**Who it is for**
- Owners of private pools up to 10 m long, who want floor, walls and waterline cleaned without a hose or a cable.

**Product**
- A cordless tracked robot that scrubs the pool, vacuums up the dirt and keeps it in a filter.
- 20,000 a year.

**Performance**
- Travel at 10 m/min or more; scrub a strip at least 250 mm wide.
- Pump at least 12 m³/h at full power.
- Catch grit of 0.2 mm; hold 1.5 litres and 1 kg of wet debris.
- Run 2.5 h on the floor per charge; draw 70 W at most.

**Limits**
- Fit a poolside locker 450 × 450 × 280 mm inside.
- 8.5 kg dry at most.
- Lifted full of water, it pulls 150 N on its handle.

**Environment and safety**
- Chlorinated or salted water down to 4 m, IP68; sun on the deck.
- No more than 30 V d.c. aboard.
- The user can stop it at once, also under water. It stops by itself out of the water.

**Must work with**
- Our 25.2 V, 0.9 A charger, overnight.
- A hand (100 × 35 mm free), or the hook of a standard pool pole.

**Upkeep**
- Emptying the filter, clearing the pump and changing the brush need no tools.

**Cost**
- Factory cost of €170, for a shop price near €600.

**Maker**
- An appliance firm with plastics, rubber, press and machine shops, electronics assembly and a test tank. Regular suppliers cover castings, extrusions, foam, springs, motors, batteries and fasteners.

---

## What 4 m of water and a wall ask for

- **Depth.** 4 m is 0.4 bar. On a sealed box 248 × 125 mm that is 0.04 N/mm² × 31,000 mm² = 1.2 kN on the cover.
- **Waterline.** Under water the flooded robot should weigh only a few newtons. As it breaks the surface it regains weight, up to 7.5 kg × 9.81 = 74 N, or 150 N with the water trapped in it.
- **Energy.** 2.5 h from a small pack leaves about 36 W on the floor. The 70 W limit is for walls.
- **Lifting.** Trapped water doubles the dry weight, hence 150 N at the handle.

## Layout: one jet, two tracks, one dry box

| Question | Chosen | Alternative, and why it loses |
|---|---|---|
| Track drive | Front wheel of each track, 220 mm ahead of the rear one | Driving the rear wheels too needs more gearing, though the tracks already turn them |
| Jet | Up through the lid | A rear jet pushes along the wall, not onto it |
| Brush drive | From the track wheels | A brush motor adds a driver, a shaft and its seals, against the cost aim |
| Sealing | One box for motors, battery and board | Separate pods need a sealed cable entry each |
| Box material | Moulded PC-ABS | Aluminium at the same 4 mm wall adds about 0.9 kg and needs a coating against salt |
| Cells | Lying flat, pack 24 mm high | Standing 70 mm cells lift all above them by 46 mm: 252 + 46 = 298 mm, over the locker's 280 |
| Filter | Basket lifted out from above | A bottom filter means turning over a robot full of water |

At 15 m³/h the pump moves 4.2 kg/s at about 1.4 m/s through its 62 mm duct. The jet therefore presses the robot to the wall with 4.2 × 1.4 = 6 N, and suction under the hull adds to it. EPS floats high up and a steel bar under the pack (129 × 70 × 8 mm, 0.57 kg) keep it upright. I estimate 3 N of flooded weight, to be tested.

## Two motors that drive tracks and brush

Each gearmotor gives 0.8 N m at 110 rpm, 1.7 N m at peak. Its 14-tooth pinion meshes with a 56-tooth ring inside the front wheel.

- **Torque:** 0.8 × 4 × 0.9 = 2.9 N m at the wheel.
- **Pull:** 2.9 / 0.0655 m = 44 N a track, 88 N together, against 74 N of dry weight, though not 150 N when full. The brush takes its share from this margin. On a wall, grip gives out before torque does.
- **Speed:** 27.5 rpm × 2π × 0.0655 m = 11.3 m/min. The motors are wound for 18 V, because the run ends at 19.2 V, where a 24 V winding would give only 11.3 × 19.2 / 24 = 9.0 m/min. On a fuller pack the controller holds the tracks to 11.3 m/min, or the faster winding would eat into the 70 W and the run time.
- **Brush:** a 19-tooth pinion in the same ring turns that side's brush at 81 rpm. The fin tips move at 20 m/min, faster than the robot travels, so they scrub.

At peak the tooth force is 1.7 / 0.014 = 121 N, or 129 N along the line of action. The output shaft overhangs by 26.5 mm from its 8 mm step to the pinion's middle. That gives 3.4 N m, or 68 MPa, and 74 with the torsion. Doubled for the notch at the step, it stays under the yield and fatigue strength of 316 stainless, both about 200 MPa. Two 6800 bearings stand 12 mm apart; the outer one sees 129 × 43 / 12 = 460 N, under its static rating, which is about 0.6 to 0.8 kN by make.

An Oldham coupling takes up offset between gearmotor and shaft. It is rated at 1.7 N m, exactly the motor's peak.

## Keeping the water out, and in its path

Three turning shafts leave the box. Each has two 8 × 22 × 6 mm lip seals for 2 bar, so one seal serves all. A 3 mm silicone cord under 18 screws closes the cover, and depth presses the cover onto it. Two ribs 26 mm deep stiffen the cover from its front wall to the pump's tower. The pump's seals sit in a turned stainless housing centred on the motor's pilot. It also leads heat into the water.

The hull is the pump's suction room, so every gap bypasses the filter. Screwed covers meet with 0.1 mm seams, foam tape closes the shell on the side walls, and sponge seals close the basket and the outlet.

Water enters at about 1 m/s through the floor inlet, lifts a silicone flap and leaves the basket through 180 µm mesh. A four-bladed propeller 60 mm across runs with 1.2 mm of clearance. I estimate 0.09 N m at 15 m³/h; the motor gives 0.12. The rest must also turn two lip seals, whose drag is to be measured.

## Letting box and chassis shrink differently

The box is lowered into two cradles in the side walls, which set the gears' centre distance. Its four feet and their screws have 0.8 mm of diametral play, because two large mouldings in different plastics never match. The box can then sit 0.4 mm to one side, which leaves 0.2 of the 0.6 mm between pinion hub and slot cover.

## Pieces, materials, processes

At 20,000 a year moulds pay for themselves, and they serve the cost aim by putting bosses, ribs and bearing seats into few pieces.

| Family | Material | Process and what it asks |
|---|---|---|
| Chassis, shell, covers, handle, lid, latch | ASA, for sun | Injection moulding; about 3 mm walls, 0.6° draft |
| Deck, duct, panel, brush tubes and hubs | ABS | Injection moulding; tubes and hubs are cemented |
| Dry box and cover | PC-ABS | Injection moulding; the shafts' seats are bored afterwards |
| Wheels and their caps, pinions, bushes, hinge arms, latch hinge, brush support, slot covers | Acetal, runs wet | Injection moulding |
| Basket, guard; impeller | PP; PP-GF30 | Injection moulding; the basket round its meshes |
| Tracks; brush mats | TPU; TPE | Injection moulding, tracks as endless loops |
| Gasket, keypad; flaps | Silicone | Press moulding; die cutting |
| Floats; lid seal | EPS; EPDM sponge | Expanded in shut moulds |
| Motor brackets, pump plate | Galvanised steel, dry | Stamping |
| Output shafts, seal housing | 316 stainless | Turning; the shafts are also ground |
| Basket's bail, battery clamp | PBT-GF30 | Injection moulding |
| Ballast; meshes | Zinc-plated mild steel; PET | Sawing; die cutting |
| Circuit boards | FR4 | Surface mounting; the power headers' pins go through the board |

Motors, couplings, bearings, lip seals, pack, connectors, sonar and screws are bought.

## Power, leads and stopping

Six cells in series give 22.2 V and 100 Wh, and 25.2 V when full. The controller ends the run at 19.2 V, 3.2 V a cell, below which the pump would give less than 12 m³/h. Each gearmotor draws 0.7 × 24 / 18 = 0.93 A, where a 24 V winding would draw 0.7 A, and 0.93 × 1.7 / 0.8 = 2 A at peak. Its driver is built for 2 A and limits it there, its plug carries 3 A, and its lead has cores of 0.14 mm². Three leads enter the box through sealed M8 sockets of different codes or pin counts, so none fits another's place. No cable crosses a moving joint. Slack inside lets the cover lift 75 mm for plugging.

A press of the button shuts down all three motor drivers without the controller. Two water electrodes stop the drives when dry.

## Assembly and service

1. Fit shafts, seals, ballast, pack, gearmotors and board into the box; close the cover and test through its port.
2. Fit the nose frame to the chassis, and impeller and duct to the box. Lower the box into the chassis, then fit slot covers, drive pinions and pump guard.
3. Build deck, scoop, panel, handle, lid and latch onto the shell; plug its two leads and screw it down.
4. Add rear grille, brushes, wheels with tracks, floats and side covers. Wrap the mats on last.

The user lifts out the basket, twists the pump guard 20° and unbuttons the mats, all by hand.

## Check against the brief

| Target | Verdict |
|---|---|
| Locker | Met: 400 × 359 × 252 mm over tracks and charging cap, in 450 × 450 × 280 |
| Mass | Met: 7.5 of 8.5 kg |
| 10 m/min | Met on paper: 11.3 at the motors' rated 18 V, and the run ends at 19.2 V; to be tested |
| 250 mm strip | Met: 285 mm overall, with 9 mm unbrushed in the middle |
| 12 m³/h | To be tested, on a nearly empty pack too: 15 calculated at the motor's rated 24 V, but only 12 at 24 × 12 / 15 = 19.2 V, where the run ends |
| 0.2 mm grit | Mesh meets it, 180 µm; what slips past it through the hull's gaps, up to 0.5 mm at the lid, is to be tested, and the lid's edge needs a seal that isn't in the model yet |
| 1.5 litres, 1 kg | Volume met: about 2.2 litres under the rim; load to be tested |
| 2.5 h | To be tested: 90 Wh / 34 W = 2.6 h, if the pack gives 90 Wh before it falls to 19.2 V |
| 70 W | To be tested: rated motor powers add up to 59 W at the shafts, but at rated current the motors draw 2 × 18 × 0.93 + 24 × 1.8 = 77 W. The limit holds only while they run below their rating, as the pump does at its estimated 0.09 N m, so the controller must cap the total |
| 30 V | Met: 25.2 V |
| Overnight charge | Met on paper: 4.5 Ah / 0.9 A = 5 h, plus the tail of the charge |
| 4 m, IP68 | To be tested, once the cover's sag under 1.2 kN is worked out |
| Chlorine, salt, sun | To be tested over time; the control panel, ABS in the sun, must become ASA |
| Floor, walls, waterline | Not shown: the 6 N jet holds 3 N on a wall only at a friction of 0.5, with nothing left for weight regained at the waterline. Work out the hull's suction, add float if it falls short, then test |
| 150 N lift | To be tested: 38 N on each of four screws if shared evenly, but hung nose up the heel screws take more, still to be worked out |
| Hand, pole hook | Hand met, about 120 × 45 mm for 100 × 35; hook to be tried |
| Stops | To be tested; at depth only a swimmer reaches the button, and the buyer must say whether that will do |
| No tools | Met: basket, guard and mats come off by hand |
| €170 | Not costed, and must be before release; shared motors, one seal size and moulded pieces serve it |

Still open: the coupling has no margin at motor peak, so the driver must limit current below 2 A, or the coupling be stronger. The run time has only 6% in hand; 5 Ah cells would add a tenth. The 24 V pump motor slows down as the pack empties, and needs a winding for 19.2 V. The pinion hub's clearance falls to 0.2 mm before moulding tolerances; add these up, and if they exceed it, shorten the hub and the shaft's flat, whose end it seats on.

design.py (build123d, millimetres) builds the pieces and their assembly, and ends with product, the parts list, where each made piece names the folder of its shop programs. Its other words: bodies: what moves as one, the first standing still; joins: how the copies of a body hold; joints: a tree, each at 0 in the pose drawn; after: joints that move first; holds_by: the pair that keeps a setting, or hand, or load; stops: copies that meet at the end of a range; couples: gears, screws, belts and cables; rolls: how it runs on the floor; cables: drawn only; order: each copy with the way it comes from, and how far; show: about six seconds of the product at work; comes_out: pulls right out; along: threaded on before the wire is fixed; limbs: a latch, tab or flap that bends as part of its piece; carries: the load of its use; yearly: how many are made in a year; spec: the ratings, loads, sizes and flows of such a product; drives: what moves each axis; tools: tool points with their payload. Part 1 of 4:

FILE: design.py
"""Cordless tracked pool cleaner. x is across (+x the robot's left), the nose points to -y, z is up from the floor."""

import functools
import math

from build123d import *


# ---- all mouldings
WALL = 3
DRAFT = 0.6  # degrees
PIN_PRESS, PIN_PLAY = 0.03, 0.2  # a hole under the size of a knurled pin that it holds, or over that of one that turns in it
GAP, SEAM = 0.3, 0.1  # round what moves, and between covers that are screwed together: the hull is under suction, and its gaps bypass the filter
PILOT = {2.9: 2.3, 3.5: 2.8, 4.2: 3.3}  # thread-forming screw: its pilot hole
CLEAR = {2.9: 3.3, 3.5: 4, 4.2: 4.6}  # its clearance hole
BOSS = {2.9: 6.4, 3.5: 7.4, 4.2: 8.6}  # its boss

# ---- tracks and wheels
WHEEL_Y, WHEEL_Z = 110, 69.5
TRACK_X, TRACK_W = 161, 38
BELT_IN, BELT_OUT = 64, 67  # radii round a wheel
BELT_PITCH_R = (BELT_IN + BELT_OUT) / 2
TREAD_RIBS = 44
# The track is drawn as moulded, 0.7% short: the wheels draw each end out by STRETCH, which gives each run about 20 N of tension.
TRACK_TEETH, RIM_TEETH, STRETCH = 89, 43, 1.5
TOOTH_R, LEADING_TOOTH = 61.2, 22  # tips of the track's inner teeth; the one, from the top middle, that clocks the wheels
RIM_W, WHEEL_FLANGE, FLANGE_R = 29, 2.5, BELT_IN
WEB_AT, WEB = 14, 2.6  # the spokes, from the wheel's inner face
SPOKES = 4
HUB_D, HUB_L = 30.4, 25
STUB_D, STUB_END = 20, 172
BUSH_D, BUSH_X, BUSH_L, BUSH_PLAY = 25, 159, 27.4, 0.2
CAP_FLOOR = 3
COVER_X, COVER_R = 199, 63  # the side cover's face and end radius
COVER_SCREWS = [(y, WHEEL_Z + z) for y in (-36, 36) for z in (-38, 38)]
COVER_SEAT = 162
CROSS_L, CROSS_W = 78, 18  # recesses in the side cover

# ---- wet gears, 20 degree involute
MODULE, BACKLASH = 2, 0.15  # on each gear of a pair
RING_TEETH, DRIVE_TEETH, BRUSH_TEETH = 56, 14, 19
PINION_X, PINION_W = 162, 12
MOTOR_ANGLE, BRUSH_ANGLE = 25, 237  # where the pinions stand in the ring, from +y upward
MOTOR_Y = -WHEEL_Y + MODULE * (RING_TEETH - DRIVE_TEETH) / 2 * math.cos(math.radians(MOTOR_ANGLE))
MOTOR_Z = WHEEL_Z + MODULE * (RING_TEETH - DRIVE_TEETH) / 2 * math.sin(math.radians(MOTOR_ANGLE))
BRUSH_Y = -WHEEL_Y + MODULE * (RING_TEETH - BRUSH_TEETH) / 2 * math.cos(math.radians(BRUSH_ANGLE))
BRUSH_Z = WHEEL_Z + MODULE * (RING_TEETH - BRUSH_TEETH) / 2 * math.sin(math.radians(BRUSH_ANGLE))

# ---- brush
BRUSH_X, BRUSH_L = 4.6, 138
TUBE_D, TUBE_WALL, HUB_SPIGOT = 40, 2.4, 9
MAT_D, FIN_R, FIN_T = 45, 39.5, 1.6  # the fins sweep 1 below the tracks, and the floor bends their tips back by about 6
FIN_ROWS, FIN_STEP, FIN_L, FIN_PITCH = 16, 21.5, 37, 46  # degrees from row to row; the rest is the land of the seam
MAT_BORE, MAT_TABS, MAT_TAB_PITCH, MAT_SLIT = 39.2, 4, 38, 0.5
MAT_HOLES = {11: (25, 72, 116), 223: (13, 49, 95, 125)}  # rows of drain holes: degrees from the seam, and places along the brush
SEAM_ANGLE = {1: 321, -1: 154.5}  # where each half's seam stands, from +y upward
BRUSH_FLANGE, BRUSH_HEX, HEX_DEPTH = 2, 12, 14
BRUSH_END = BRUSH_X + BRUSH_L + BRUSH_FLANGE
JOURNAL_D, SEAT_D, PIVOT_D = 15, 19.4, 6  # the brush's outer and inner journals
SUPPORT_T = 4
SUPPORT_SCREWS = [(x, -76) for x in (-11, 11)]

# ---- skin
BODY_X, ARCH_R, SEAM_Z = 159, 62.5, 74
# The flank fans out round the wheel arch. Rows: way along the arch from its top; x of the shoulder; the shoulder's
# y and z, and the centre line's y and z, both from that place on the arch.
FLANK = [(-290, 100, 0, 0, 0, 0), (-272, 100, 0, 0, 0, 0), (-256, 100, 0, 0, 0, 0), (-240, 100, 0, 0, 0, 0), (-224, 100, 0, 0, 0, 0),
         (-208, 100, 0, 0, 0, 0), (-192, 90, -1, 1, -2, 1), (-175, 72, -4, 9, -7, 10), (-159, 67, -7, 21, -13, 21),
         (-143, 86, -5, 30, -19, 42), (-126, 100, 2, 49, -19, 72), (-106, 109, 8, 75, -7, 100), (-75, 117, 9, 93, 8, 114),
         (-30, 122, 0, 99, 0, 118), (30, 124, 0, 100, 0, 118), (80, 123, 8, 96, 10, 115), (112, 119, 17, 77, 26, 100),
         (134, 114, 13, 52, 22, 62), (154, 114, 5, 27, 10, 30), (175, 116, 1, 10, 3, 11), (192, 118, 0, 1, 0, 1),
         (208, 118, 0, 0, 0, 0), (224, 118, 0, 0, 0, 0), (240, 118, 0, 0, 0, 0)]
# The roof's centre line (y, z), and how far it falls to each side (x, drop).
ROOF = [(-192, 92), (-169, 129), (-153, 155), (-138, 182), (-118, 205), (-92, 221), (-55, 230), (0, 233), (55, 233), (100, 229),
        (131, 217), (149, 192), (157, 167), (172, 144), (192, 112)]
CROWN = [(0, 0), (30, 0), (65, 2), (95, 5), (115, 8), (126, 12), (134, 15)]
# Seen from the front, (x, z, corner radius) of one half: the scoop's opening, the lid's, and the nose frame's upper edge.
SCOOP_EDGE = [(0, 153, 400), (72, 157.5, 11), (74, 189, 3), (96, 193, 3), (119, 224, 8), (122, 280, 0)]
LID_EDGE = [(119, 168, 24), (122, 280, 0)]
LID_REST_W, LID_REST_H = 3, 0.5  # on the sill, under the latch's catch
NOSE_EDGE = [(190, 0, 0), (190, SEAM_Z, 0), (147, SEAM_Z, 8), (137, 84, 14), (47, 84, 14), (20, 124, 12)]
CHIN, CHIN_RISE = [(0, -166, 600), (64, -161.5, 75), (87, -151, 14), (92, -138, 0)], 0.8  # the band under the scoop, seen from above
REBATE, REBATE_DEPTH = [(119.2, 160, 24), (119.9, 215, 0)], 1.2  # under the lid's tail, seen from behind
MOUTH_X, MOUTH_R = 145, 14  # the brush opening
NOSE_PAD = [(45, 84, 4), (17, 122, 10)]
PAD_Y = -175
SONAR_Z, SONAR_D, SONAR_THREAD = 102, 20, 18
NOSE_SCREWS, NOSE_SCREW_Z, NOSE_TAB_Y = (-110, -28, 28, 110), 91, -155
RECESS = [(56, 143, 10), (57, 200, 0)]  # for the latch, in the rear wall
RECESS_Y, SILL_Y = 148, 141.5  # and the front edge of the sill behind the basket
SHELL_SCREWS = [(x, y, z) for s in (-1, 1) for x, y, z in ((s * 126, -138, 112), (s * 96, -147, 122), (s * 38, 152, 126))]
GRILLE_R, GRILLE_X, GRILLE_END = 56.5, 142, 129.2
SLOTS, SLOT_W, SLOT_PITCH, SLOT_TOP = 18, 8, 15.4, 56
RAIL_Y, RAIL_Z = 143.6, (30.5, 32.5)  # it ties the grille's bars together from behind
GRILLE_SCREW = (152, 38, 155)  # x, z, and the y of its seat
CHANNEL_X, CHANNEL_Y = 3.5 * SLOT_PITCH, 159  # the grille's two upright screws

# ---- handle, in its own frame, which leans forward from HANDLE_AT
HANDLE_AT, HANDLE_LEAN = (0, -141, 156), 15
# Arches from the front to the back: x at the foot, x and z of the knee, z at the middle, y at the foot and at the top.
ARCH_MOUTH = (77, 59, 79.5, 81.5, -5.5, -4.5)
ARCH_CREASE = (99, 67, 84, 87.5, -1, -2.5)
ARCH_BACK = (118, 74, 85, 89.5, 31, 22)
ARCH_THROAT = (67, 53, 68.5, 70, 12, 9)
ARCH_FOOT = -20
HANDLE_SCREWS = [(81, 4, 7), (87, 17, 19)]  # at the toe and the heel of each foot, as the robot hangs nose up from its handle
HANDLE_WELL, HANDLE_CUP = 10.2, 15.2
LINER_SCREW = (23, 9, 76)
HANDLE_HEEL = 27.2  # a flat for the gate on the tip of each foot

# ---- lid, latch, deck
HINGE_Y, HINGE_Z, SEAM_R = -88, 203, 57
ARM_X, ARM_W, ARM_R, ARM_DEPTH = 94, 22, 59, 11
ARM_SPOKE = -72  # degrees below +y
ARM_FOOT_Z, ARM_SCREW = 206, (7, -5)
POST_RIB_L, POST_RIB_T = 23, 1.4  # ahead of each of the lid's posts
LID_OPEN, LATCH_OPEN, BAIL_OPEN = 91, 116, 168
OUTLET_D, OUTLET_SEAL, OUTLET_SQUEEZE = 62, (70, 3), 0.8  # the foam ring between the lid and the guard
VENTS, VENT_D = [(x, 90) for x in (-83, 83)], 3  # the air under the lid leaves the basket through these in about 5 s
LID_NOTCH, LID_NOTCH_Y = [(37, 150, 0), (36, 190, 8)], 143.5
CATCH_W, CATCH_Y, CATCH_Z, CATCH_RAMP = 36, 153.5, 195, (3.2, 2.7)  # the ramp's length and rise
LATCH_Y, LATCH_Z, LATCH_LEAN = 157, 160, 17
LATCH_W, LATCH_L, LATCH_RIM, LATCH_FACE = 77, 48, 3, 12
LUG_X, LUG_SCREW_Y = 10, 154
DECK_Z, DECK_LOW, DECK_T = 200, 173, 3
DECK_STEP = [(119.5, 22, 0), (78, 22, 10), (68, -24, 8), (34, -24, 10), (20, -39, 10)]  # the riser round the pump outlet
DECK_SCREWS = [(x, y) for x in (-116, 116) for y in (-28, 5)]
DECK_RIB_Y = -4
POCKET_X, POCKET_END = (80, 108), 17
TIE_Y, TIE_Z = (-14, -10.4), (178.5, 194)  # a cross wall deep in each pocket ties its cheeks together
SCOOP_SCREWS = [(x, -45) for x in (-66, 66)]

# ---- control panel and charging socket
PANEL_Y, PANEL_L, PANEL_W, PANEL_TOP, PANEL_FOOT = -66, 140, 30, 233, 211
PANEL_SCREW_X, PANEL_FLANGE, TRAY_PLATE, TRAY_END = 75, 2, 1.5, 30
PORT_X, PORT_THREAD, PORT_CAP_D = 45, 16, 28
BUTTON_X, BUTTON_L, BUTTON_W = -7, 20, 10
LIGHTS_X = (-41, -35, -29, -23, 10, 16, 22)  # Wi-Fi, three for the battery, three for the mode
PANEL_BOARD_Z, PANEL_LEAD_X, PANEL_PINS = 222, -17, [(x, y) for x, y in ((-38, 7.5), (22, -6.5))]
PANEL_FLOOR, RESIN_TOP, SWITCH, KEYPAD_T = 219.5, 227, (6.2, 5.1), 1.2  # the tray's floor, and the switch's width and height
RADIO_X, RADIO_W, RESISTOR_Y = -51, 13.2, 4  # on the panel's board; each light has its resistor beside it
SUPPLY_X, SUPPLY_Y, CHIPS_X, CHIPS_Y = (-36.5, -32, -27.5), -7.5, (-54.5, -50.5, -46.5, -42.2), -8.6  # the regulator between its capacitors, and the radio's small parts

# ---- basket
BASKET_Z, BASKET_FLOOR, BASKET_WALL = 180, 22, 2
BASKET_TOP, BASKET_FOOT = (112, 51, 133), (107, 58, 126)  # half width, y from and to
RIM_OUT, RIM_BULGE, RIM_H = 4, 3, 5
SEAL_GROOVE, SEAL_DEPTH, SEAL_H = (1.15, 4.85), 3.3, 5  # from the rim's outer edge
SKIRT_Z = BASKET_Z - SEAL_DEPTH + 0.74 * SEAL_H  # the lid's skirt squeezes the seal by a quarter
INLET_X, INLET_Y, INLET_TOP = 70, (68, 104), 62
FLAP_PEGS, FLAP_T, FLAP_OPEN = (-48, -16, 16, 48), 1.5, 70
MESH_T, MESH_Z = 0.3, (40, 168)
BAIL_Y, BAIL_Z = 92, 174

# ---- chassis
FLOOR_Z, TUB = 14, 3.5
SIDE_X, TRAY_X, TRAY_R = 148.2, 157.5, 59  # outer face of the side wall, and its flange
TAPE = (6, 1)
HOOD_EDGE, SHELF_EDGE = [(60, -169.2), (150, -167)], [(150, 167.5), (140, 169.4)]  # close to the covers, so that the pump draws through the inlet
# The floats stand high and forward: flooded, the robot weighs about 3 N, midway between its wheels, and rights itself.
# They are rigid foam (EPS, 60 g/l, 450 kPa at 10%), which 4 m of water squeezes by 0.3%.
FLOAT_X, FLOAT_Y, FLOAT_FOOT = (SIDE_X, COVER_X - WALL), 53.5, 66
NOSE_FLOAT, NOSE_FLOAT_POSTS, NOSE_FLOAT_SEAT = (76, -148, -113, 165), [(x, -125) for x in (-45, 45)], 98  # half width, y from and to, top
HOOD_R = 42
TAIL_Y, SHELF_Z = 146, 70
DRAIN = (64, 134, 40, 58)  # x and z of the drain windows
DRAIN_PEGS, DRAIN_PEG_Z = (72, 99, 126), 64

# ---- dry box
BOX_X, BOX_Y, BOX_Z, BOX_WALL, BOX_R = 124, (-97, 28), (52, 112), 4, 14
BOX_FLANGE, BOX_LAND = 13.5, 2.3  # the flange's width, and the depth of the gasket's groove
BOX_TOP = BOX_Z[1] + BOX_LAND + BOX_WALL
BOX_SCREWS = ([(x, y) for x in range(-114, 115, 38) for y in (BOX_Y[0] - 9.5, BOX_Y[1] + 9.5)]
              + [(x, y) for x in (-BOX_X - 9.5, BOX_X + 9.5) for y in (-46, -4)])
COVER_RIB, SPINE_X, SPINE_H = (8, 12), 28, 26  # heights of the cover's front rib and of the others; two deep ribs carry the pump's tower
BOX_FEET, BOX_FOOT_Z = [(x, y) for x in (-108, 108) for y in (-74, 21)], 40
FOOT_PLAY = 0.8  # of each foot in its cup and of its screw in the hole, as box and chassis shrink unlike; the cradles locate the gears
SUMP = (72, -60, 22, 23)  # half width, y from and to, z
PACK, PACK_Y = (130, 72, 24), -19  # six 21700 cells abreast
PAD, PAD_X, PAD_T = (26, 36, 4), 45, 2.7  # foam pads, and their thickness when squeezed
BALLAST, BALLAST_Z = (129, 70, 8), SUMP[3] + BOX_WALL  # flat bar 70 x 8, dry under the pack
PACK_Z = BALLAST_Z + BALLAST[2] + PAD_T
CLAMP_X, CLAMP_Z = 79, PACK_Z + PACK[2] + PAD_T
BOARD, BOARD_Y, BOARD_Z = (190, 70, 1.6), -14, 73
BOARD_HOLES = [(x, y) for x in (-89, 89) for y in (-29, 29)]
# Plugs on the main board: the lead, its ways, its pitch, x and y on the board.
PLUGS = {"battery": (3, 3.96, -80, 8), "pump": (3, 3.96, 44, 16), "left motor": (8, 2.5, 34, -14), "right motor": (8, 2.5, -34, -14),
         "panel": (5, 2.5, -56, -28), "sonar": (4, 2.5, 0, -28), "charging": (2, 2.5, 56, -28), "electrodes": (2, 2.5, 72, 28)}
PACK_LEAD_X, LEAD_D = -52, 3.5
BOX_SOCKETS = [(56, -42), (-56, -42), (0, -66)]  # for the charging, panel and sonar leads
SOCKET_THREAD, SOCKET_WALL, SOCKET_FLANGE, SOCKET_TAIL, LEAD_PLUG_L = 10, 3, 3, 15, 27  # M8 connectors to IEC 61076-2-104
ELECTRODES, TEST_PORT = [(x, 8) for x in (72, 102)], (-100, -20)  # the electrodes are two M4 screws
ELECTRODE_GLAND, WASHER_T, NUT_H, LUG_T, LUG_L = (6.5, 0.75), 0.8, 3.2, 0.8, 17  # the gland is for an O-ring 4 x 1

# ---- track drive
GEAR_D, GEAR_L, DRIVE_MOTOR_L, GEAR_X, GEAR_PCD, GEAR_SHAFT = 36, 39.5, 36, 93, 28, 11
BRACKET_T, BRACKET_W, BRACKET_DROP, BRACKET_FOOT, BRACKET_HOLES = 1.5, 35, 18, 19.5, (14, 13.5)
SADDLE_W, SADDLE_DROP, SADDLE_PLAY = 31, 11, (0.1, 1)  # a motor's tail lies between a rib of the box and one of the cover; its play in each
SHAFT_D, SHAFT_FLAT = 8, 7
COUPLING_X, COUPLING_D, COUPLING_L, COUPLING_HUB = 97, 19, 22, 7  # an Oldham coupling, which takes up 0.4 of offset
SET_SCREWS_X = (COUPLING_X + COUPLING_HUB / 2, COUPLING_X + COUPLING_L - COUPLING_HUB / 2)
BEARINGS_X, BEARING_BORE, BEARING_D, BEARING_W = (122.5, 134.5), 10, 19, 5  # two 6800 bearings
RING_X, SEAL_X, NOSE_END, NOSE_D = BEARINGS_X[1] + BEARING_W, 140.5, 153, 28.6  # a support ring, then two lip seals with grease between them
SEAL_D, SEAL_W = 22, 6
SEAT_PRESS, SEAT_STOCK = 0.06, 0.35  # the seats are bored after moulding
COLLAR_D, RELIEF_D, RELIEF_W = 12, 9.6, 1  # between the bearings, with a relief on each side for the grinding wheel
SHAFT_X, FLAT_X, SHAFT_END = COUPLING_X + COUPLING_L - COUPLING_HUB, 155.2, 169.8
CRADLE_D = 28.3  # in the side wall; it holds the dry box's nose, and so the pinion, within 0.1 of its place

# ---- pump
PUMP_Y, PUMP_D, PUMP_L, PUMP_Z, PUMP_PCD, PUMP_PILOT = 2, 42, 48, 136, 36, 12
PLATE_T, PLATE_HOLES, TOWER, TOWER_TOP = 2, 29, (39, 26), 147.5
HOUSING_D, HOUSING_FOOT, HOUSING_SPIGOT, HOUSING_SEAT = 26, 29, 16, 149  # round the pump's seals
HOUSING_TOP = HOUSING_SEAT + 2 * SEAL_W + 0.5
GROOVE_D, GROOVE_Z, GROOVE_W = 23, 145.2, 2.7  # for an O-ring 23 x 2
DUCT_D, DUCT_BORE, DUCT_Z, DUCT_LEDGE = 70, 62, (160, 216), 207
DUCT_FEET, DUCT_FOOT_Z = 47, 140
GUARD_D, GUARD_TOP, GUARD_RINGS, GUARD_SPOKES, GUARD_TWIST, GUARD_RIBS = 65, 226, (17, 39), 10, 20, 20
IMPELLER_D, IMPELLER_Z, IMPELLER_H = 60, 176, 16
BLADES, BLADE_LIFT, BLADE_H, BLADE_SWEEP = 4, 1.6, 7.5, 62  # a pitch of 44: flat out, 15 cubic metres an hour against 0.034 bar take about 0.09 N m at 2800 rpm

ALONG_X = Plane.YZ  # sketch (y, z), heights are x
ALONG_Y = Plane(origin=(0, 0, 0), x_dir=(-1, 0, 0), z_dir=(0, 1, 0))  # sketch (-x, z), heights are y
HANDLE = Pos(*HANDLE_AT) * Rot(HANDLE_LEAN, 0, 0)
LATCH = Pos(0, LATCH_Y, LATCH_Z) * Rot(LATCH_LEAN - 90, 0, 0) * Rot(0, 0, 180)
SIDES = (1, -1)


# ======== outlines and drafted bodies


def polar(r, degrees, u=0, v=0):
    return u + r * math.cos(math.radians(degrees)), v + r * math.sin(math.radians(degrees))


def both_sides(half):
    """Points of one half (first value 0 or more), followed by their mirror images."""
    return [*half, *((-p[0], *p[1:]) for p in reversed(half) if p[0])]


def rect(u0, u1, v0, v1, r=0):
    return [(u0, v0, r), (u1, v0, r), (u1, v1, r), (u0, v1, r)]


def outline(corners, inset=0.0, height=0.0):
    """A closed wire through corners (u, v, radius), its sides moved inward by inset."""
    points = [Vector(c[0], c[1], height) for c in corners]
    hand = math.copysign(1, sum(a.cross(b).Z for a, b in zip(points, points[1:] + points[:1])))
    turns = []
    for k, p in enumerate(points):
        a, b = (p - points[k - 1]).normalized(), (points[(k + 1) % len(points)] - p).normalized()
        p = p + Vector(0, 0, hand).cross(a + b) * (inset / (1 + a.dot(b)))
        r = corners[k][2] if len(corners[k]) > 2 else 0
        if r:
            r = max(r - math.copysign(1, a.cross(b).Z * hand) * inset, 0.3)
            half = math.acos(a.dot(b)) / 2
            turns.append((p - a * r * math.tan(half), p + (b - a).normalized() * (r / math.cos(half) - r), p + b * r * math.tan(half)))
        else:
            turns.append((p,))
    edges = []
    for turn, following in zip(turns, turns[1:] + turns[:1]):
        if len(turn) > 1:
            edges.append(Edge.make_three_point_arc(*turn))
        if (following[0] - turn[-1]).length > 1e-6:
            edges.append(Edge.make_line(turn[-1], following[0]))
    return Wire(edges)


def taper(height, draft=DRAFT):
    return abs(height) * math.tan(math.radians(draft))


def slab(corners, start, end, draft=DRAFT, inset=0.0, on=Plane.XY):
    """A prism over corners from height start to end; it narrows toward end by the draft."""
    first = outline(corners, inset, start)
    if not draft:
        return on * Solid.extrude(Face(first), (0, 0, end - start))
    return on * Solid.make_loft([first, outline(corners, inset + taper(end - start, draft), end)], ruled=True)


def rod(u, v, d, start, end, draft=0.0, on=Plane.XY):
    """A boss or hole of diameter d at height start; it narrows toward end by the draft."""
    foot = Plane(origin=(u, v, start), x_dir=(1, 0, 0), z_dir=(0, 0, math.copysign(1, end - start)))
    if not draft:
        return on * Solid.make_cylinder(d / 2, abs(end - start), foot)
    return on * Solid.make_cone(d / 2, d / 2 - taper(end - start, draft), abs(end - start), foot)


def pilot(u, v, screw, start, end, on=Plane.XY):
    """The cored hole for a thread-forming screw that enters at start; it has the pilot size half way along the thread."""
    return rod(u, v, PILOT[screw] + 2 * taper(6), start, end, DRAFT, on)


def ring(*points):
    """A body of revolution about z through points (r, z[, corner radius])."""
    return Solid.revolve(Plane.XZ * Face(outline(points)), 360, Axis.Z)


def hexagon(flats):
    return [polar(flats / math.sqrt(3), 60 * k) for k in range(6)]


def stadium(r):
    return rect(-WHEEL_Y - r, WHEEL_Y + r, WHEEL_Z - r, WHEEL_Z + r, r)


def pair(*shapes):
    """The shapes and their mirror images on the other side."""
    return [*shapes, *(s.mirror(Plane.YZ) for s in shapes)]


def d_hole(start, end):
    """The hole for an 8 mm shaft whose flat faces +x; it closes on the shaft toward end."""
    play = taper(end - start, 0.5) + 0.01
    return rod(0, 0, SHAFT_D + 2 * play, start, end, 0.5) & slab(rect(-SHAFT_D, SHAFT_FLAT - SHAFT_D / 2 + play, -SHAFT_D, SHAFT_D), start, end, 0.5)


def gear_outline(teeth, root, tip, thinner, height):
    """Involute teeth between the radii root and tip, the first along +x, each thinner than the standard one."""
    pitch = MODULE * teeth / 2
    base = pitch * math.cos(math.radians(20))
    involute = lambda r: math.tan(a := math.acos(base / max(r, base))) - a
    half = lambda r: math.degrees((math.pi * MODULE / 2 - thinner) / 2 / pitch + involute(pitch) - involute(r))
    at = lambda r, degrees: Vector(*polar(r, degrees), height)
    radii, edges = (root, (max(root, base) + tip) / 2, tip), []
    for middle in (360 * k / teeth for k in range(teeth)):
        rising, falling = [at(r, middle - half(r)) for r in radii], [at(r, middle + half(r)) for r in radii[::-1]]
        edges += [Edge.make_three_point_arc(*rising), Edge.make_line(rising[-1], falling[0]), Edge.make_three_point_arc(*falling),
                  Edge.make_line(falling[-1], at(root, middle + 360 / teeth - half(root)))]
    return Wire(edges)


def gear(teeth, root, tip, thinner, start, end, draft=DRAFT):
    t = taper(end - start, draft)
    return Solid.make_loft([gear_outline(teeth, root, tip, thinner, start), gear_outline(teeth, root - t, tip - t, thinner + 2.8 * t, end)], ruled=True)


# ======== the skin


def smoothed(rows, times=1):
    """Rows on the cubic B-spline that the given rows steer, twice as close each time."""
    for _ in range(times):
        middles = [[(u + v) / 2 for u, v in zip(a, b)] for a, b in zip(rows, rows[1:])]
        inner = [[(u + 6 * v + w) / 8 for u, v, w in zip(a, b, c)] for a, b, c in zip(rows, rows[1:], rows[2:])]
        rows = [rows[0], *(r for two in zip(middles, [*inner, rows[-1]]) for r in two)]
    return rows


def across(half):
    """A row from side to side, from its half that starts on the centre line."""
    return [(-p[0], *p[1:]) for p in half[:0:-1]] + list(half)


def on_loop(way, r, end=WHEEL_Y):
    """y, z and the lean in degrees at that way, rearward from the top middle, along the loop of radius r round both wheels."""
    run, half = 2 * end, 2 * end + math.pi * r
    turns, way = divmod(way + end, half)
    lean = max(way - run, 0) / r
    y, z, side = min(way, run) - end + r * math.sin(lean), r * math.cos(lean), -1 if turns % 2 else 1
    return side * y, WHEEL_Z + side * z, math.degrees(lean) + 180 * turns


def lofted(net, depth, reach, lid=None):
    """The solid under a net of points, depth below it and reach to each side; with lid, the solid above it, up to that z."""
    rows, columns = len(net), len(net[0])
    normal = lambda i, j: (net[i][min(j + 1, columns - 1)] - net[i][max(j - 1, 0)]).cross(net[min(i + 1, rows - 1)][j] - net[max(i - 1, 0)][j]).normalized()
    onward = lambda a, b, x: b + (b - a) * ((x - b.X) / (b.X - a.X))
    net = [[net[i][j] - normal(i, j) * depth for j in range(columns)] for i in range(rows)]
    sections = []
    for points in zip(*([onward(r[1], r[0], -reach), *r, onward(r[-2], r[-1], reach)] for r in net)):
        back = [points[-1], *(Vector(p.X, p.Y, lid) for p in (points[-1], points[0]) if lid), points[0]]
        sections.append(Wire([Edge.make_spline(list(points), parameters=list(range(rows))), *(Edge.make_line(a, b) for a, b in zip(back, back[1:]))]))
    return Solid.make_loft(sections)


@functools.cache
def flank(depth=0.0):
    """The body without its roof: nose, hollow flanks and tail."""
    net = []
    for way, x, sy, sz, cy, cz in smoothed(FLANK):
        y, z, _ = on_loop(way, ARCH_R)
        w = BODY_X - x
        top = [(u * x, y + sy + (cy - sy) * share, z + sz + (cz - sz) * share) for u, share in ((0, 1), (0.45, 0.9), (0.85, 0.35))]
        side = [(x + u * w, y + share * sy, z + share * sz) for u, share in ((0.15, 1), (0.42, 0.58), (0.64, 0.22), (1 - 5 / w, 2.6 / w), (1, 0))]
        half = top + side
        net.append([Vector(*p) for p in smoothed(across(half), 2)])
    return lofted(net, depth, BODY_X + 2.5)


@functools.cache
def sky(depth=0.0):
    """All that lies above the roof, which band, scoop and lid share."""
    line, net = [Vector(0, *p) for p in smoothed(ROOF)], []
    for k, p in enumerate(line):
        up = Vector(1, 0, 0).cross(line[min(k + 1, len(line) - 1)] - line[max(k - 1, 0)]).normalized()
        net.append([p + Vector(x, 0, 0) - up * drop for x, drop in smoothed(across(CROWN))])
    return lofted(net, depth, CROWN[-1][0] + 3, lid=340)


@functools.cache
def skin(depth=0.0):
    return flank(depth) - sky(depth)


def scoop_opening(inset=0.0, end=HINGE_Y + SEAM_R):
    return slab(both_sides(SCOOP_EDGE), -200, end, 0, inset, ALONG_Y)


def lid_opening(inset=0.0, start=HINGE_Y + SEAM_R - 6):
    return slab(both_sides(LID_EDGE), start, 200, 0, inset, ALONG_Y)


def before_seam(more=0.0):
    """What lies ahead of the seam between scoop and lid, an arc about the hinge."""
    r = SEAM_R + more
    return rod(HINGE_Y, HINGE_Z, 2 * r, -130, 130, on=ALONG_X) + slab(rect(-210, HINGE_Y + r / 2, 130, 300), -131, 131, 0, on=ALONG_X)


def nose_outline(inset=0.0):
    return slab(both_sides(NOSE_EDGE), -200, -WHEEL_Y - 16, 0, inset, ALONG_Y)


def between_tracks():
    return slab(rect(-BODY_X - 0.6, BODY_X + 0.6, -220, 220), SEAM_Z, 260)


def arch(row, inset=0.0, back=0.0):
    """A row of the handle, moved toward its opening by inset and rearward by back."""
    foot, knee_x, knee_z, top, y0, y1 = row
    return foot - inset, knee_x - inset, knee_z - inset, top - inset, y0 + back, y1 + back


def arch_between(a, b, share):
    return tuple(u + (v - u) * share for u, v in zip(a, b))


def arches(rows, legs=1.0, ruled=True):
    """The solid under a row of arches, in the handle's frame; what cuts has longer legs."""
    sections = []
    for foot, knee_x, knee_z, top, y0, y1 in rows:
        leg = lambda share, bulge: (knee_x + (foot - knee_x) * share + bulge, knee_z + (ARCH_FOOT - knee_z) * share)
        half = [(0, top), (0.35 * knee_x, top), (knee_x - 18, (knee_z + top) / 2), leg(0.04, -1), leg(0.24, 1), leg(0.58, 0.5), leg(legs, 0)]
        points = [Vector(x, y0 + (y1 - y0) * z / ARCH_BACK[3], z) for x, z in smoothed(across(half))]
        sections.append(Wire([Edge.make_spline(points, parameters=list(range(len(points)))), Edge.make_line(points[-1], points[0])]))
    return Solid.make_loft(sections, ruled)


@functools.cache
def handle_ground():
    """The skin under the handle's feet, with the seam's gap, in the handle's frame."""
    return HANDLE.inverse() * (skin(-GAP) & slab(rect(-140, 140, -190, -70), 110, 260, 0))


def on_axis(side, x, y, z, angle=0):
    """A place on a cross axis: its z points outward on that side, its x lies angle above +y."""
    return Location(Plane(origin=(side * x, y, z), x_dir=(0, *polar(1, angle)), z_dir=(side, 0, 0)))


# ======== shell, scoop, handle, lid, latch


def latch_recess(inset=0.0):
    """The room for the latch in the rear wall; a negative inset gives the wall round it."""
    return slab(both_sides(RECESS), RECESS_Y + inset, 200, 0, inset, ALONG_Y) & slab(rect(-80, 80, RECESS_Y + inset, 210), 200, 130, 1)


def handle_seats():
    return [(HANDLE * Pos(*screw)).position for screw in HANDLE_SCREWS]


def handle_wells(d, lower=0.0):
    """Upright cups with floors square to the handle's screws."""
    return pair(*(rod(seat.X, seat.Y - 0.5, d, seat.Z - 10, seat.Z + 45, -1) & HANDLE * slab(rect(x - 30, x + 30, y - 40, y + 40), z - lower, z + 70, 0)
                  for seat, (x, y, z) in zip(handle_seats(), HANDLE_SCREWS)))


def deck_ledge():
    """Under the band on each side: the shelf that carries the deck."""
    x, under = DECK_SCREWS[-1][0], DECK_Z - DECK_T
    wall = slab(rect(x - 4, x + 7, -36, POCKET_END), 240, under - 3) - sky(WALL / 2)
    return wall - (lid_opening(-0.05, -50) & slab(rect(x - 10, x + 10, -45, 45), under, 250, 0))


def chin():
    """The raised band under the scoop, which runs from one foot of the handle to the other."""
    feet = HANDLE * slab(both_sides([(60, -7.2), (74, -6.6), (100, -1), (100, 40)]), -30, 40, 0)
    return slab(both_sides(CHIN), 118, 175, 2) - sky(-CHIN_RISE) - feet


def sill():
    """Closes the hull behind the basket: a shelf under the lid's tail, and the walls of the latch's recess carried up to the lid."""
    top, (half, _, _) = LID_EDGE[0][1], RECESS[0]
    shelf = slab(rect(-100, 100, SILL_Y, 165), top, top - WALL) & skin(WALL / 2)
    wall = slab(rect(LID_NOTCH[0][0] + 2.6, half + WALL, RECESS_Y - 2.5, 165), top - 1, 200, 1) - sky(WALL + GAP)
    return shelf, pair(wall)


def lid_rest():
    """The shut lid stands on it, so that suction can't draw the catch from under the latch."""
    top, half = LID_EDGE[0][1], LID_NOTCH[0][0]
    return slab(rect(-half, half, SILL_Y, SILL_Y + LID_REST_W), top, top + LID_REST_H)


def make_shell():
    inner, (shelf, walls) = skin(WALL / 2), sill()
    with BuildPart() as shell:
        add([skin() & between_tracks(), chin()])
        add(skin(WALL), mode=Mode.SUBTRACT)
        add(latch_recess(-WALL) & inner)
        add([cup & inner for cup in handle_wells(HANDLE_CUP, WALL)])
        add([rod(x, y, BOSS[3.5], z, z + 40 if y < 0 else RECESS[0][1] - 1, -DRAFT) & inner for x, y, z in SHELL_SCREWS])
        add([scoop_opening(), lid_opening(), nose_outline(), *handle_wells(HANDLE_WELL)], mode=Mode.SUBTRACT)
        add([shelf, *walls, lid_rest()])
        add([latch_recess(), slab(both_sides(REBATE), 100, 200, 0, on=ALONG_Y) - skin(REBATE_DEPTH)], mode=Mode.SUBTRACT)
        add(pair(deck_ledge()))
        add([rod(x, y, BOSS[2.9] + 0.2, DECK_Z - DECK_T - 1, DECK_Z - 13, DRAFT) for x, y in DECK_SCREWS])
        add(shell_holes() + shell_pilots(), mode=Mode.SUBTRACT)
    return shell.part


def shell_holes():
    return [*(pilot(x, y, 2.9, DECK_Z, DECK_Z - 14) for x, y in DECK_SCREWS), *pair(*(rod(seat.X, seat.Y + 0.4, 5.4, seat.Z + 3, seat.Z - 6) for seat in handle_seats())),
            *pair(rod(LUG_X, LUG_SCREW_Y, CLEAR[2.9], RECESS[0][1] + 1, RECESS[0][1] - 5))]


def shell_pilots():
    return [pilot(x, y, 3.5, z - 1, z + 34) & skin(WALL - 0.7) if y < 0 else pilot(x, y, 3.5, z - 1, RECESS[0][1] - 2.2) for x, y, z in SHELL_SCREWS]


def panel_outline():
    return rect(-PANEL_L / 2, PANEL_L / 2, PANEL_Y - PANEL_W / 2, PANEL_Y + PANEL_W / 2, PANEL_W / 2 - 0.5)


def panel_flange():
    return rect(-PANEL_SCREW_X - 4.5, PANEL_SCREW_X + 4.5, PANEL_Y - PANEL_W / 2 - 2, PANEL_Y + PANEL_W / 2 + 2, PANEL_W / 2 + 1)


def make_scoop():
    seat = PANEL_FOOT + PANEL_FLANGE
    posts = [(x, y, DECK_Z) for x, y in SCOOP_SCREWS] + [(s * PANEL_SCREW_X, PANEL_Y, seat) for s in SIDES]
    with BuildPart() as scoop:
        add(scoop_opening(SEAM) & before_seam())
        add(sky(WALL), mode=Mode.INTERSECT)
        add(sky(), mode=Mode.SUBTRACT)
        add(slab(panel_outline(), seat, 240, -DRAFT, -GAP - 1.7) - sky(WALL / 2))  # the collar on which the panel's flange closes
        add([rod(x, y, BOSS[2.9], z, 240, -DRAFT) - sky(WALL / 2) for x, y, z in posts])
        add([pilot(x, y, 2.9, z - 1, 240) - sky(WALL - 0.6) for x, y, z in posts], mode=Mode.SUBTRACT)
        add(slab(panel_outline(), PANEL_FOOT, 240, inset=-GAP), mode=Mode.SUBTRACT)
    return scoop.part


def handle_room(depth):
    """The hollow of the arch, depth under its face, and the opening that leads into it."""
    rows = [arch(ARCH_MOUTH, 0, -20), arch(ARCH_MOUTH, 0, depth), arch(ARCH_CREASE, depth, depth), arch(arch_between(ARCH_CREASE, ARCH_BACK, 0.5), depth - 0.8),
            arch(ARCH_BACK, depth, 0.5), arch(ARCH_BACK, depth, 20)]
    return arches(rows, 1.04)


def handle_body():
    crest = arch_between(ARCH_CREASE, ARCH_BACK, 0.04)
    front = arches([arch(ARCH_MOUTH, 2, -0.3), arch_between(ARCH_MOUTH, ARCH_CREASE, 0.9), crest])
    return front + arches([crest, arch(arch_between(ARCH_CREASE, ARCH_BACK, 0.5), -0.8), ARCH_BACK], ruled=False)


def handle_bosses():
    (u, v, w), inside = LINER_SCREW, handle_room(WALL / 2)
    return pair(*(rod(x, y, BOSS[4.2], z, 70, -DRAFT) & inside for x, y, z in HANDLE_SCREWS), rod(u, v, BOSS[2.9], w, 95, -DRAFT) & inside)


def handle_pilots():
    (u, v, w), inside = LINER_SCREW, handle_room(WALL - 0.7)
    return pair(*(pilot(x, y, 4.2, z - 1, 60) & inside for x, y, z in HANDLE_SCREWS), pilot(u, v, 2.9, w - 1, w + 9))


def behind_heel():
    return slab(rect(-130, 130, HANDLE_HEEL, 50), 20, 100, 0)


def make_handle_arch():
    _, y, z = LINER_SCREW
    with BuildPart() as handle:
        add(handle_body())
        add(handle_room(WALL), mode=Mode.SUBTRACT)
        add(handle_ground(), mode=Mode.SUBTRACT)
        add(behind_heel(), mode=Mode.SUBTRACT)
        add(slab(rect(-80, 80, y - 0.8, y + 0.8), z + 0.5, 95, -DRAFT) & handle_room(WALL / 2))  # the rib over the grip
        add(handle_bosses())
        add(handle_pilots(), mode=Mode.SUBTRACT)
    return handle.part


def liner_back(depth=0.0):
    """The hidden side of the grip liner: it fits the arch's mouth in front and its rim behind."""
    rim = arch(ARCH_BACK, WALL + GAP + depth)
    rows = [arch(ARCH_MOUTH, GAP + depth, 0.4), arch(ARCH_MOUTH, GAP + depth, 4), arch(ARCH_THROAT, depth - 4, -7), arch(ARCH_THROAT, depth - 2.6, -1),
            arch(arch_between(ARCH_THROAT, rim, 0.12), depth - 1.8, 1.5), arch(arch_between(ARCH_THROAT, rim, 0.5), 0, 1 + depth), arch(rim, 0.7, depth - 2.6), rim]
    return arches(rows)


def liner_face():
    """What the hand goes through."""
    rim = arch(ARCH_BACK, WALL + GAP)
    rows = [arch(ARCH_MOUTH, 0.8, -1), arch(ARCH_MOUTH, 3, 3), arch(ARCH_THROAT, -0.8, -7), arch(ARCH_THROAT, 0.5), arch(arch_between(ARCH_THROAT, rim, 0.12), 0, 4),
            arch(arch_between(ARCH_THROAT, rim, 0.5), 0, 4), arch(rim, 0, 0.4)]
    return arches(smoothed(rows), 1.04, ruled=False)


def liner_cups():
    x, y, z = LINER_SCREW
    return pair(rod(x, y, 9.4, z, z - 8, -DRAFT))


def liner_holes():
    x, y, z = LINER_SCREW
    return pair(rod(x, y, 6, z - 2, z - 12, -DRAFT) + rod(x, y, CLEAR[2.9], z - 3, z + 1))


def make_grip_liner():
    with BuildPart() as liner:
        add(liner_back())
        add(liner_cups())
        add(liner_face(), mode=Mode.SUBTRACT)
        add(handle_ground(), mode=Mode.SUBTRACT)
        add([behind_heel(), *liner_holes()], mode=Mode.SUBTRACT)
    return liner.part


def basket_outline(size, r=10):
    x, front, back = size
    return rect(-x, x, front, back, r)


def basket_rim():
    x, front, back = BASKET_TOP
    return both_sides([(x + RIM_OUT, front - RIM_OUT, 13), (x + RIM_OUT, back + RIM_OUT, 12), (0, back + RIM_OUT + RIM_BULGE, 2000)])


def along_rim(outer, inner, start, end, draft):
    """A band that follows the basket's rim, between two insets from its edge; it narrows toward end by the draft."""
    return slab(basket_rim(), start, end, draft, outer) - slab(basket_rim(), start, end, -draft, inner)


def lid_pocket(wall=0.0):
    """The room in the lid's tail that clears the latch, or the wall round it."""
    x = LID_NOTCH[0][0] + wall
    return slab(rect(-x, x, LID_NOTCH_Y - wall, 170), 160, 220, -1 if wall else 1)


def lid_notch():
    return slab(both_sides(LID_NOTCH), LID_NOTCH_Y + 2, 170, 0, 0.3, ALONG_Y)


def lid_catch():
    """The nose over the recess. The latch rides up its ramp, draws the lid down on its seal, and snaps over the crest."""
    top, root, tip, foot, hollow = LID_NOTCH[1][1], LID_NOTCH_Y + 0.5, CATCH_Y + CATCH_RAMP[0], CATCH_Z - CATCH_RAMP[1], CATCH_Z - 3.5
    nose = [(root, top - 1), (root + 4, top - 1), (tip, top + 0.6, 0.4), (tip, foot, 0.4), (CATCH_Y, CATCH_Z, 1.5), (root + 2.5, hollow), (root, hollow)]
    return slab(nose, -CATCH_W / 2, CATCH_W / 2, 0, on=ALONG_X)


def lid_posts():
    return [(s * ARM_X + u * ARM_SCREW[0], ARM_SCREW[1]) for s in SIDES for u in SIDES]


def post_ribs():
    """They bear on the hinge arms' feet when the open lid is pushed against its stop."""
    return [slab(rect(x - POST_RIB_T / 2, x + POST_RIB_T / 2, y - POST_RIB_L, y), ARM_FOOT_Z + 3, 240, -DRAFT) for x, y in lid_posts()]


COLLAR_Z = GUARD_TOP + OUTLET_SEAL[1] - OUTLET_SQUEEZE


def make_outlet_seal():
    """Keeps the jet from running back into the hull."""
    return make_annulus(OUTLET_D, *OUTLET_SEAL)


def make_lid():
    above = sky(WALL / 2)
    with BuildPart() as lid:
        add(lid_opening(GAP, HINGE_Y + SEAM_R / 2) - before_seam(GAP))
        add(sky(WALL), mode=Mode.INTERSECT)
        add(sky(), mode=Mode.SUBTRACT)
        skirt = along_rim(2.35, 3.65, SKIRT_Z, 240, -0.5)  # closes the basket
        collar = rod(0, PUMP_Y, OUTLET_SEAL[0], COLLAR_Z, 240, -DRAFT) - slab(rect(-2, 2, PUMP_Y, 60), COLLAR_Z - 1, 241, 1)  # its notch lets the air out of the hull
        add([part - above for part in (skirt, collar, lid_pocket(2) & lid_opening(LID_REST_H), *post_ribs())])
        add([rod(x, y, BOSS[2.9], ARM_FOOT_Z + 3, 240, -DRAFT) - above for x, y in lid_posts()])
        add(lid_catch())
        add(lid_pocket() - sky(WALL - 0.1), mode=Mode.SUBTRACT)
        add([lid_notch(), rod(0, PUMP_Y, OUTLET_D, GUARD_TOP, 240, -2), *(rod(x, y, VENT_D, 220, 240, -1) for x, y in VENTS)], mode=Mode.SUBTRACT)
        add([pilot(x, y, 2.9, ARM_FOOT_Z, ARM_FOOT_Z + 17.5) for x, y in lid_posts()], mode=Mode.SUBTRACT)
    return lid.part


def latch_body(depth=0.0):
    """The latch's dished form, depth under its face: a rim that rounds over into the face."""
    corners = [(-LATCH_W / 2, -3, 9), (LATCH_W / 2, -3, 9), (LATCH_W / 2, LATCH_L, 13), (-LATCH_W / 2, LATCH_L, 13)]
    body = slab(corners, LATCH_RIM - depth, LATCH_FACE - depth, 2, depth)
    return body.fillet(6.5 - depth, body.edges().group_by(Axis.Z)[-1])


def make_latch():
    """Built with its pin along x, its length along y and its face toward +z. Its hook springs 0.5 over centre, and lies on the crest of the lid's catch."""
    reach, back = (LATCH.inverse() * lid_catch()).bounding_box().max.Y, LATCH_FACE - 1.5
    with BuildPart() as latch:
        add(latch_body())
        add(latch_body(2.4), mode=Mode.SUBTRACT)
        cheek = [(-3.4, -3.4, 3), (3.4, -3.4, 3), (8, back), (-2.6, back)]
        add([slab(cheek, x - 1.3, x + 1.3, 0, on=ALONG_X) & slab(rect(x - 1.3, x + 1.3, -9, 9), back, -4) & (latch_body(1) + slab(rect(-20, 20, -9, 9), -5, LATCH_RIM, 0))
             for x in (-LUG_X - 4.8, -LUG_X + 4.8, LUG_X - 4.8, LUG_X + 4.8)])
        add(slab(rect(-28, 28, reach, reach + 2), back, 0.5) - slab([(reach - 0.2, 2.4), (reach + 1, 0.2), (reach - 0.2, 0.2)], -29, 29, 0, on=ALONG_X))  # the hook, with its lead-in
        add([slab(rect(x - 0.7, x + 0.7, reach + 1, reach + 6), back, 3) for x in (-26, -13, 0, 13, 26)])
        add(pair(slab(rect(LUG_X - 3.4, LUG_X + 3.4, -8, 3.6), -4, LATCH_FACE + 1)), mode=Mode.SUBTRACT)  # windows for the lugs
        add([latch_slot(), latch_pin_hole()], mode=Mode.SUBTRACT)
        with BuildSketch(Plane.XY.offset(LATCH_FACE)):  # the raised arrow that the thumb pulls on
            Polygon((0, 19), (11, 26), (5, 26), (5, 28), (-5, 28), (-5, 26), (-11, 26), align=None)
            with Locations((0, 30.5)):
                Rectangle(17, 2)
        extrude(amount=0.4)
    return latch.part


def latch_slot():
    """Across the latch's foot, through its face alone."""
    return slab(rect(-16, 16, 0.6, 3), LATCH_RIM + 1, LATCH_FACE + 1, -1) - latch_body(2.5)


def latch_pin_hole():
    return rod(0, 0, 3 - PIN_PRESS, -LATCH_W, LATCH_W, on=ALONG_X)


def make_latch_hinge():
    """Two lugs on a foot, built with the foot's underside on z = 0 and the screws on the x axis."""
    pin_y, pin_z = LATCH_Y - LUG_SCREW_Y, LATCH_Z - RECESS[0][1]
    with BuildPart() as hinge:
        add(slab(rect(-LUG_X - 4, LUG_X + 4, -4.5, 4.4, 2), 0, 2))
        add(pair(slab(rect(LUG_X - 3.1, LUG_X + 3.1, -3.2, 4.4, 2), 1, 10)))
        lug = [(-2.5, 0), (4.45, 0), (4.6, 10), (pin_y + 3.6, pin_z - 1), (pin_y + 3.3, pin_z + 3.4, 3), (pin_y - 3.4, pin_z + 3.4, 3), (-2.5, 9)]
        add(pair(slab(rect(LUG_X - 2.1, LUG_X + 2.1, -3, 8), 0, pin_z + 5) & slab(lug, -20, 20, 0, on=ALONG_X)))
        add(pair(pilot(LUG_X, 0, 2.9, -1, 8.5)), mode=Mode.SUBTRACT)
        add(rod(pin_y, pin_z, 3 + PIN_PLAY, -20, 20, on=ALONG_X), mode=Mode.SUBTRACT)
    return hinge.part

def nose_pad(inset=0.0):
    """The raised trapezoid round the sonar; with an inset, the room behind it."""
    corners, face = both_sides(NOSE_PAD), PAD_Y + inset
    return Solid.make_loft([ALONG_Y * outline(corners, inset + more, face + back) for more, back in ((2.4 if not inset else 0.6, 0), (1 if not inset else 0.4, 0.6), (0.2, 2), (-0.2, 20))], ruled=True)


def nose_bosses():
    return [rod(x, NOSE_SCREW_Z, BOSS[2.9], NOSE_TAB_Y, PAD_Y + 2 if abs(x) < 50 else NOSE_TAB_Y - 9, -DRAFT, ALONG_Y) for x in NOSE_SCREWS]


def nose_mouth():
    return slab(rect(-MOUTH_X, MOUTH_X, -30, SEAM_Z - 0.5, MOUTH_R), -WHEEL_Y - 15, -200, -DRAFT, on=ALONG_Y)


def make_nose_frame():
    x, top, hood = NOSE_SCREWS[-1], NOSE_EDGE[3][1] - SEAM, BRUSH_Z + HOOD_R
    with BuildPart() as nose:
        add(nose_outline(SEAM) & slab(rect(-BODY_X, BODY_X, 0, 200), -175, -100, -0.5, on=ALONG_Y) & flank())
        add(nose_pad())
        add(flank(WALL), mode=Mode.SUBTRACT)
        add([nose_pad(WALL), nose_mouth()], mode=Mode.SUBTRACT)
        add(slab(rect(-134, 134, hood - 2.4, hood), -170.5, -160, on=ALONG_Y))  # a lip under the hood's edge
        ear = [(-170, hood - 1), (-161.5, hood - 1), (-161.5, NOSE_SCREW_Z - 2), (-164, NOSE_SCREW_Z - 2), (-164, top), (-170, top - 0.1)]
        add(pair(slab(ear, x - 4, x + 4, 0, on=ALONG_X)) + nose_bosses())
        add([pilot(u, NOSE_SCREW_Z, 2.9, NOSE_TAB_Y + 1, PAD_Y + 2.4, on=ALONG_Y) & slab(rect(-200, 200, -165 if abs(u) > 50 else -180, 0), 0, 200, 0) for u in NOSE_SCREWS], mode=Mode.SUBTRACT)
        add(rod(0, SONAR_Z, SONAR_THREAD + 0.2, -180, -160, on=ALONG_Y), mode=Mode.SUBTRACT)
    return nose.part


def grille_body(depth=0.0):
    """The tail below the seam: the arch's radius at the ends and top, and a recessed panel between."""
    drum = lambda r, x: rod(WHEEL_Y, WHEEL_Z, 2 * r, -x, x, on=ALONG_X)
    recess = slab(rect(-GRILLE_X, GRILLE_X, -30, SEAM_Z - 7.5, 8), 180, 100, 1, -depth, ALONG_Y) - drum(GRILLE_R - depth, 200)
    return drum(ARCH_R - depth, BODY_X + 5 + depth) - recess


def grille_pockets(wall=0.0):
    """Screw pockets in the grille's ends, or the walls round them."""
    x, z, seat = GRILLE_SCREW
    return pair(slab(rect(x - 4.2, x + 12, z - 5, z + 5, 2), seat + 2.5 - wall, 180, -1, -wall, ALONG_Y))


def grille_holes():
    x, z, seat = GRILLE_SCREW
    slots = [slab(rect(u - SLOT_W / 2, u + SLOT_W / 2, 0, SLOT_TOP, 1.5), 120, 180, -0.5, on=ALONG_Y) for u in (SLOT_PITCH * (k - (SLOTS - 1) / 2) for k in range(SLOTS))]
    channel = slab(rect(CHANNEL_X - 3.6, CHANNEL_X + 3.6, SLOT_TOP + 2, SHELF_Z - 4.6), 150, 170, -0.5, on=ALONG_Y)
    return slots + pair(rod(x, z, CLEAR[2.9], seat - 1, seat + 4, on=ALONG_Y), channel)


def make_rear_grille():
    with BuildPart() as grille:
        add(grille_body())
        add(grille_body(2.5), mode=Mode.SUBTRACT)
        add(slab(rect(-BODY_X, BODY_X, 0, SEAM_Z - SEAM), 175, GRILLE_END, -0.5, on=ALONG_Y), mode=Mode.INTERSECT)
        add([wall & grille_body(1) & slab(rect(-BODY_X, BODY_X, 0, 200), 175, GRILLE_END, -0.5, on=ALONG_Y) for wall in grille_pockets(2.5)])
        add(pair(slab(rect(CHANNEL_X - 7, CHANNEL_X + 7, SHELF_Z - 2.5, SHELF_Z), 171, CHANNEL_Y - 4, on=ALONG_Y)))  # tongues for the upright screws
        add(slab(rect(-GRILLE_X, GRILLE_X, SHELF_Z - 2, SHELF_Z), 171, 166, on=ALONG_Y))  # a lip under the shelf's edge
        add(grille_pockets() + grille_holes(), mode=Mode.SUBTRACT)
        add(slab(rect(-GRILLE_X - 1, GRILLE_X + 1, *RAIL_Z), 156, RAIL_Y, 1, on=ALONG_Y) & grille_body(2.3))
        add(pair(slab(rect(CHANNEL_X - 1.65, CHANNEL_X + 1.65, 150, CHANNEL_Y + 1.65, 1.6), SHELF_Z - 3, SHELF_Z + 1, 0)), mode=Mode.SUBTRACT)
    return grille.part


# ======== tracks, wheels and brushes


LOOP_Y = WHEEL_Y - STRETCH
LOOP = 4 * LOOP_Y + 2 * math.pi * BELT_PITCH_R


def loop_place(way):
    """A frame on the track's pitch line: x along it, y outward, z across the track."""
    y, z, lean = on_loop(way, BELT_PITCH_R, LOOP_Y)
    return Pos(y, z - WHEEL_Z) * Rot(0, 0, -lean)


def loop(r, end=WHEEL_Y):
    return rect(-end - r, end + r, -r, r, r)


def make_track():
    """Built round its middle, with its inner edge on z = 0."""
    middle, out, tip, tooth = TRACK_W / 2, BELT_OUT - BELT_PITCH_R, WHEEL_Z - BELT_PITCH_R, TOOTH_R - BELT_PITCH_R
    ridge = lambda h, t: [(-3.2 + t, 0), (-2.8 + t, out + 0.5 * h), (-0.4 + t, out + 0.5 * h), (0 + t, out + h), (1.8 - t, out + h), (2.4 - t, 0)]  # a stepped rib
    high = tip - out
    rib = Solid.make_loft([outline(ridge(h, t), 0, z) for h, t, z in ((0.1, 0.4, 0.5), (high - 0.2, 0.2, 5), (high, 0, middle), (high - 0.2, 0.2, TRACK_W - 3), (0.1, 0.4, TRACK_W - 0.5))], ruled=True)
    section = [(-2.4, 0), (-1.3, tooth), (1.3, tooth), (2.4, 0)]
    cog = Solid.make_loft([outline(section, inset, z) for inset, z in ((taper(middle), WHEEL_FLANGE + 0.8), (0, middle), (taper(10), RIM_W - 1))], ruled=True)
    with BuildPart() as track:
        add([slab(loop(BELT_OUT, LOOP_Y), middle, z) for z in (0, TRACK_W)])
        add([slab(loop(BELT_IN, LOOP_Y), middle, z, -DRAFT) for z in (-1, TRACK_W + 1)], mode=Mode.SUBTRACT)
        add([loop_place(LOOP * k / TREAD_RIBS) * rib for k in range(TREAD_RIBS)])
        add([loop_place(LOOP * k / TRACK_TEETH) * cog for k in range(TRACK_TEETH)])
    return track.part


def wheel(ring_gear):
    """Built on its axis, with its inner face on z = 0; a gap of the rim's teeth, and of the ring's, lies along +x.
    The driven wheel's flange is outside the track's teeth and the idler's inside, so the two guide it both ways."""
    shoulder, face, end = (RIM_W, RIM_W + WHEEL_FLANGE, 0) if ring_gear else (WHEEL_FLANGE, 0, RIM_W + WHEEL_FLANGE)
    root, tip, pitch, rim_in, top = TOOTH_R - 0.2, BELT_IN - 0.1, MODULE * RING_TEETH / 2, 58.2, WEB_AT + WEB
    turn = lambda r, width: math.degrees(width / 2 / r)
    teeth = [polar(r, 360 * (k + 0.5) / RIM_TEETH + turn(r, w)) for k in range(RIM_TEETH) for r, w in ((root, -4.3), (tip, -3.4), (tip, 3.4), (root, 4.3))]
    window = [(*polar(21, -18), 3), (*polar(51, -33), 7), (*polar(54, 0), 48), (*polar(51, 33), 7), (*polar(21, 18), 3)]
    with BuildPart() as body:
        add(slab(teeth, shoulder, end, 0.5))
        add(rod(0, 0, 2 * FLANGE_R, shoulder, face, DRAFT))
        add(rod(0, 0, 2 * rim_in, top, RIM_W + 5, -DRAFT), mode=Mode.SUBTRACT)
        if ring_gear:
            add(gear(RING_TEETH, pitch - 0.7 * MODULE, pitch + 1.3 * MODULE, -BACKLASH, WEB_AT, -0.1, -0.5), mode=Mode.SUBTRACT)
        else:
            add(rod(0, 0, 2 * rim_in, WEB_AT, -1, -DRAFT), mode=Mode.SUBTRACT)
        add([rod(0, 0, HUB_D, WEB_AT + 1, z, DRAFT) for z in (0, HUB_L)])
        add([Rot(0, 0, 360 * k / SPOKES) * slab(rect(HUB_D / 2 - 1, rim_in + 0.7, -1, 1), top - 1, top + 6) for k in range(SPOKES)])  # a rib on each spoke
        add([Rot(0, 0, 360 * (k + 0.5) / SPOKES) * slab(window, WEB_AT - 1, top + 1) for k in range(SPOKES)], mode=Mode.SUBTRACT)
        add([rod(0, 0, BUSH_D + BUSH_PLAY, 0, HUB_L + 1, 0.5), rod(0, 0, BUSH_D + 1.2, 0, 0.8, 40)], mode=Mode.SUBTRACT)  # it tapers as the bush does
    return body.part


def make_drive_wheel():
    return wheel(ring_gear=True)


def make_idler_wheel():
    return wheel(ring_gear=False)


def fin_spans(row):
    """From and to along the brush for the fins of a row; each row stands a step nearer the robot's middle."""
    ends = [BRUSH_L - FIN_PITCH * (k + row / FIN_ROWS) for k in range(-1, 4)]
    return [(a, b) for end in ends if (b := min(end, BRUSH_L)) - (a := max(end - FIN_L, 0)) > 4]


def mat_seam(hand):
    """The mat's two edges, seen from outside: four T tabs of the one are buttoned into the other. Gives the slit between them, and the tabs' raised heads."""
    r, edge, neck, head = MAT_D / 2, -4.2, 2.2, 5.5
    middles = [BRUSH_L / 2 + MAT_TAB_PITCH * (k - (MAT_TABS - 1) / 2) for k in range(MAT_TABS)]
    tab = [(edge, -neck), (-0.6, -neck), (-0.6, -head), (2, -head), (3.2, -neck), (3.2, neck), (2, head), (-0.6, head), (-0.6, neck), (edge, neck)]
    side = [(-9, -5), (edge, -5), *((u, z + v) for z in middles for u, v in tab), (edge, BRUSH_L + 5), (-9, BRUSH_L + 5)]
    flap = lambda corners, start, end, draft=0, inset=0: slab([(hand * u, z) for u, z in corners], start, end, draft, inset, ALONG_X)
    slit = flap(side, r - 5, r + 1, inset=-MAT_SLIT) - flap(side, r - 6, r + 2) - flap([(-7, -9), (-12, -9), (-12, BRUSH_L + 9), (-7, BRUSH_L + 9)], r - 6, r + 2)
    return slit, [flap([(u, z + v) for u, v in tab[2:-2]], r - 1, r + 2.5, 3, 0.1) + flap([(-3.6, z - 1.6), (0, z - 1.6), (0, z + 1.6), (-3.6, z + 1.6)], r - 1, r + 1.6, 3) for z in middles]
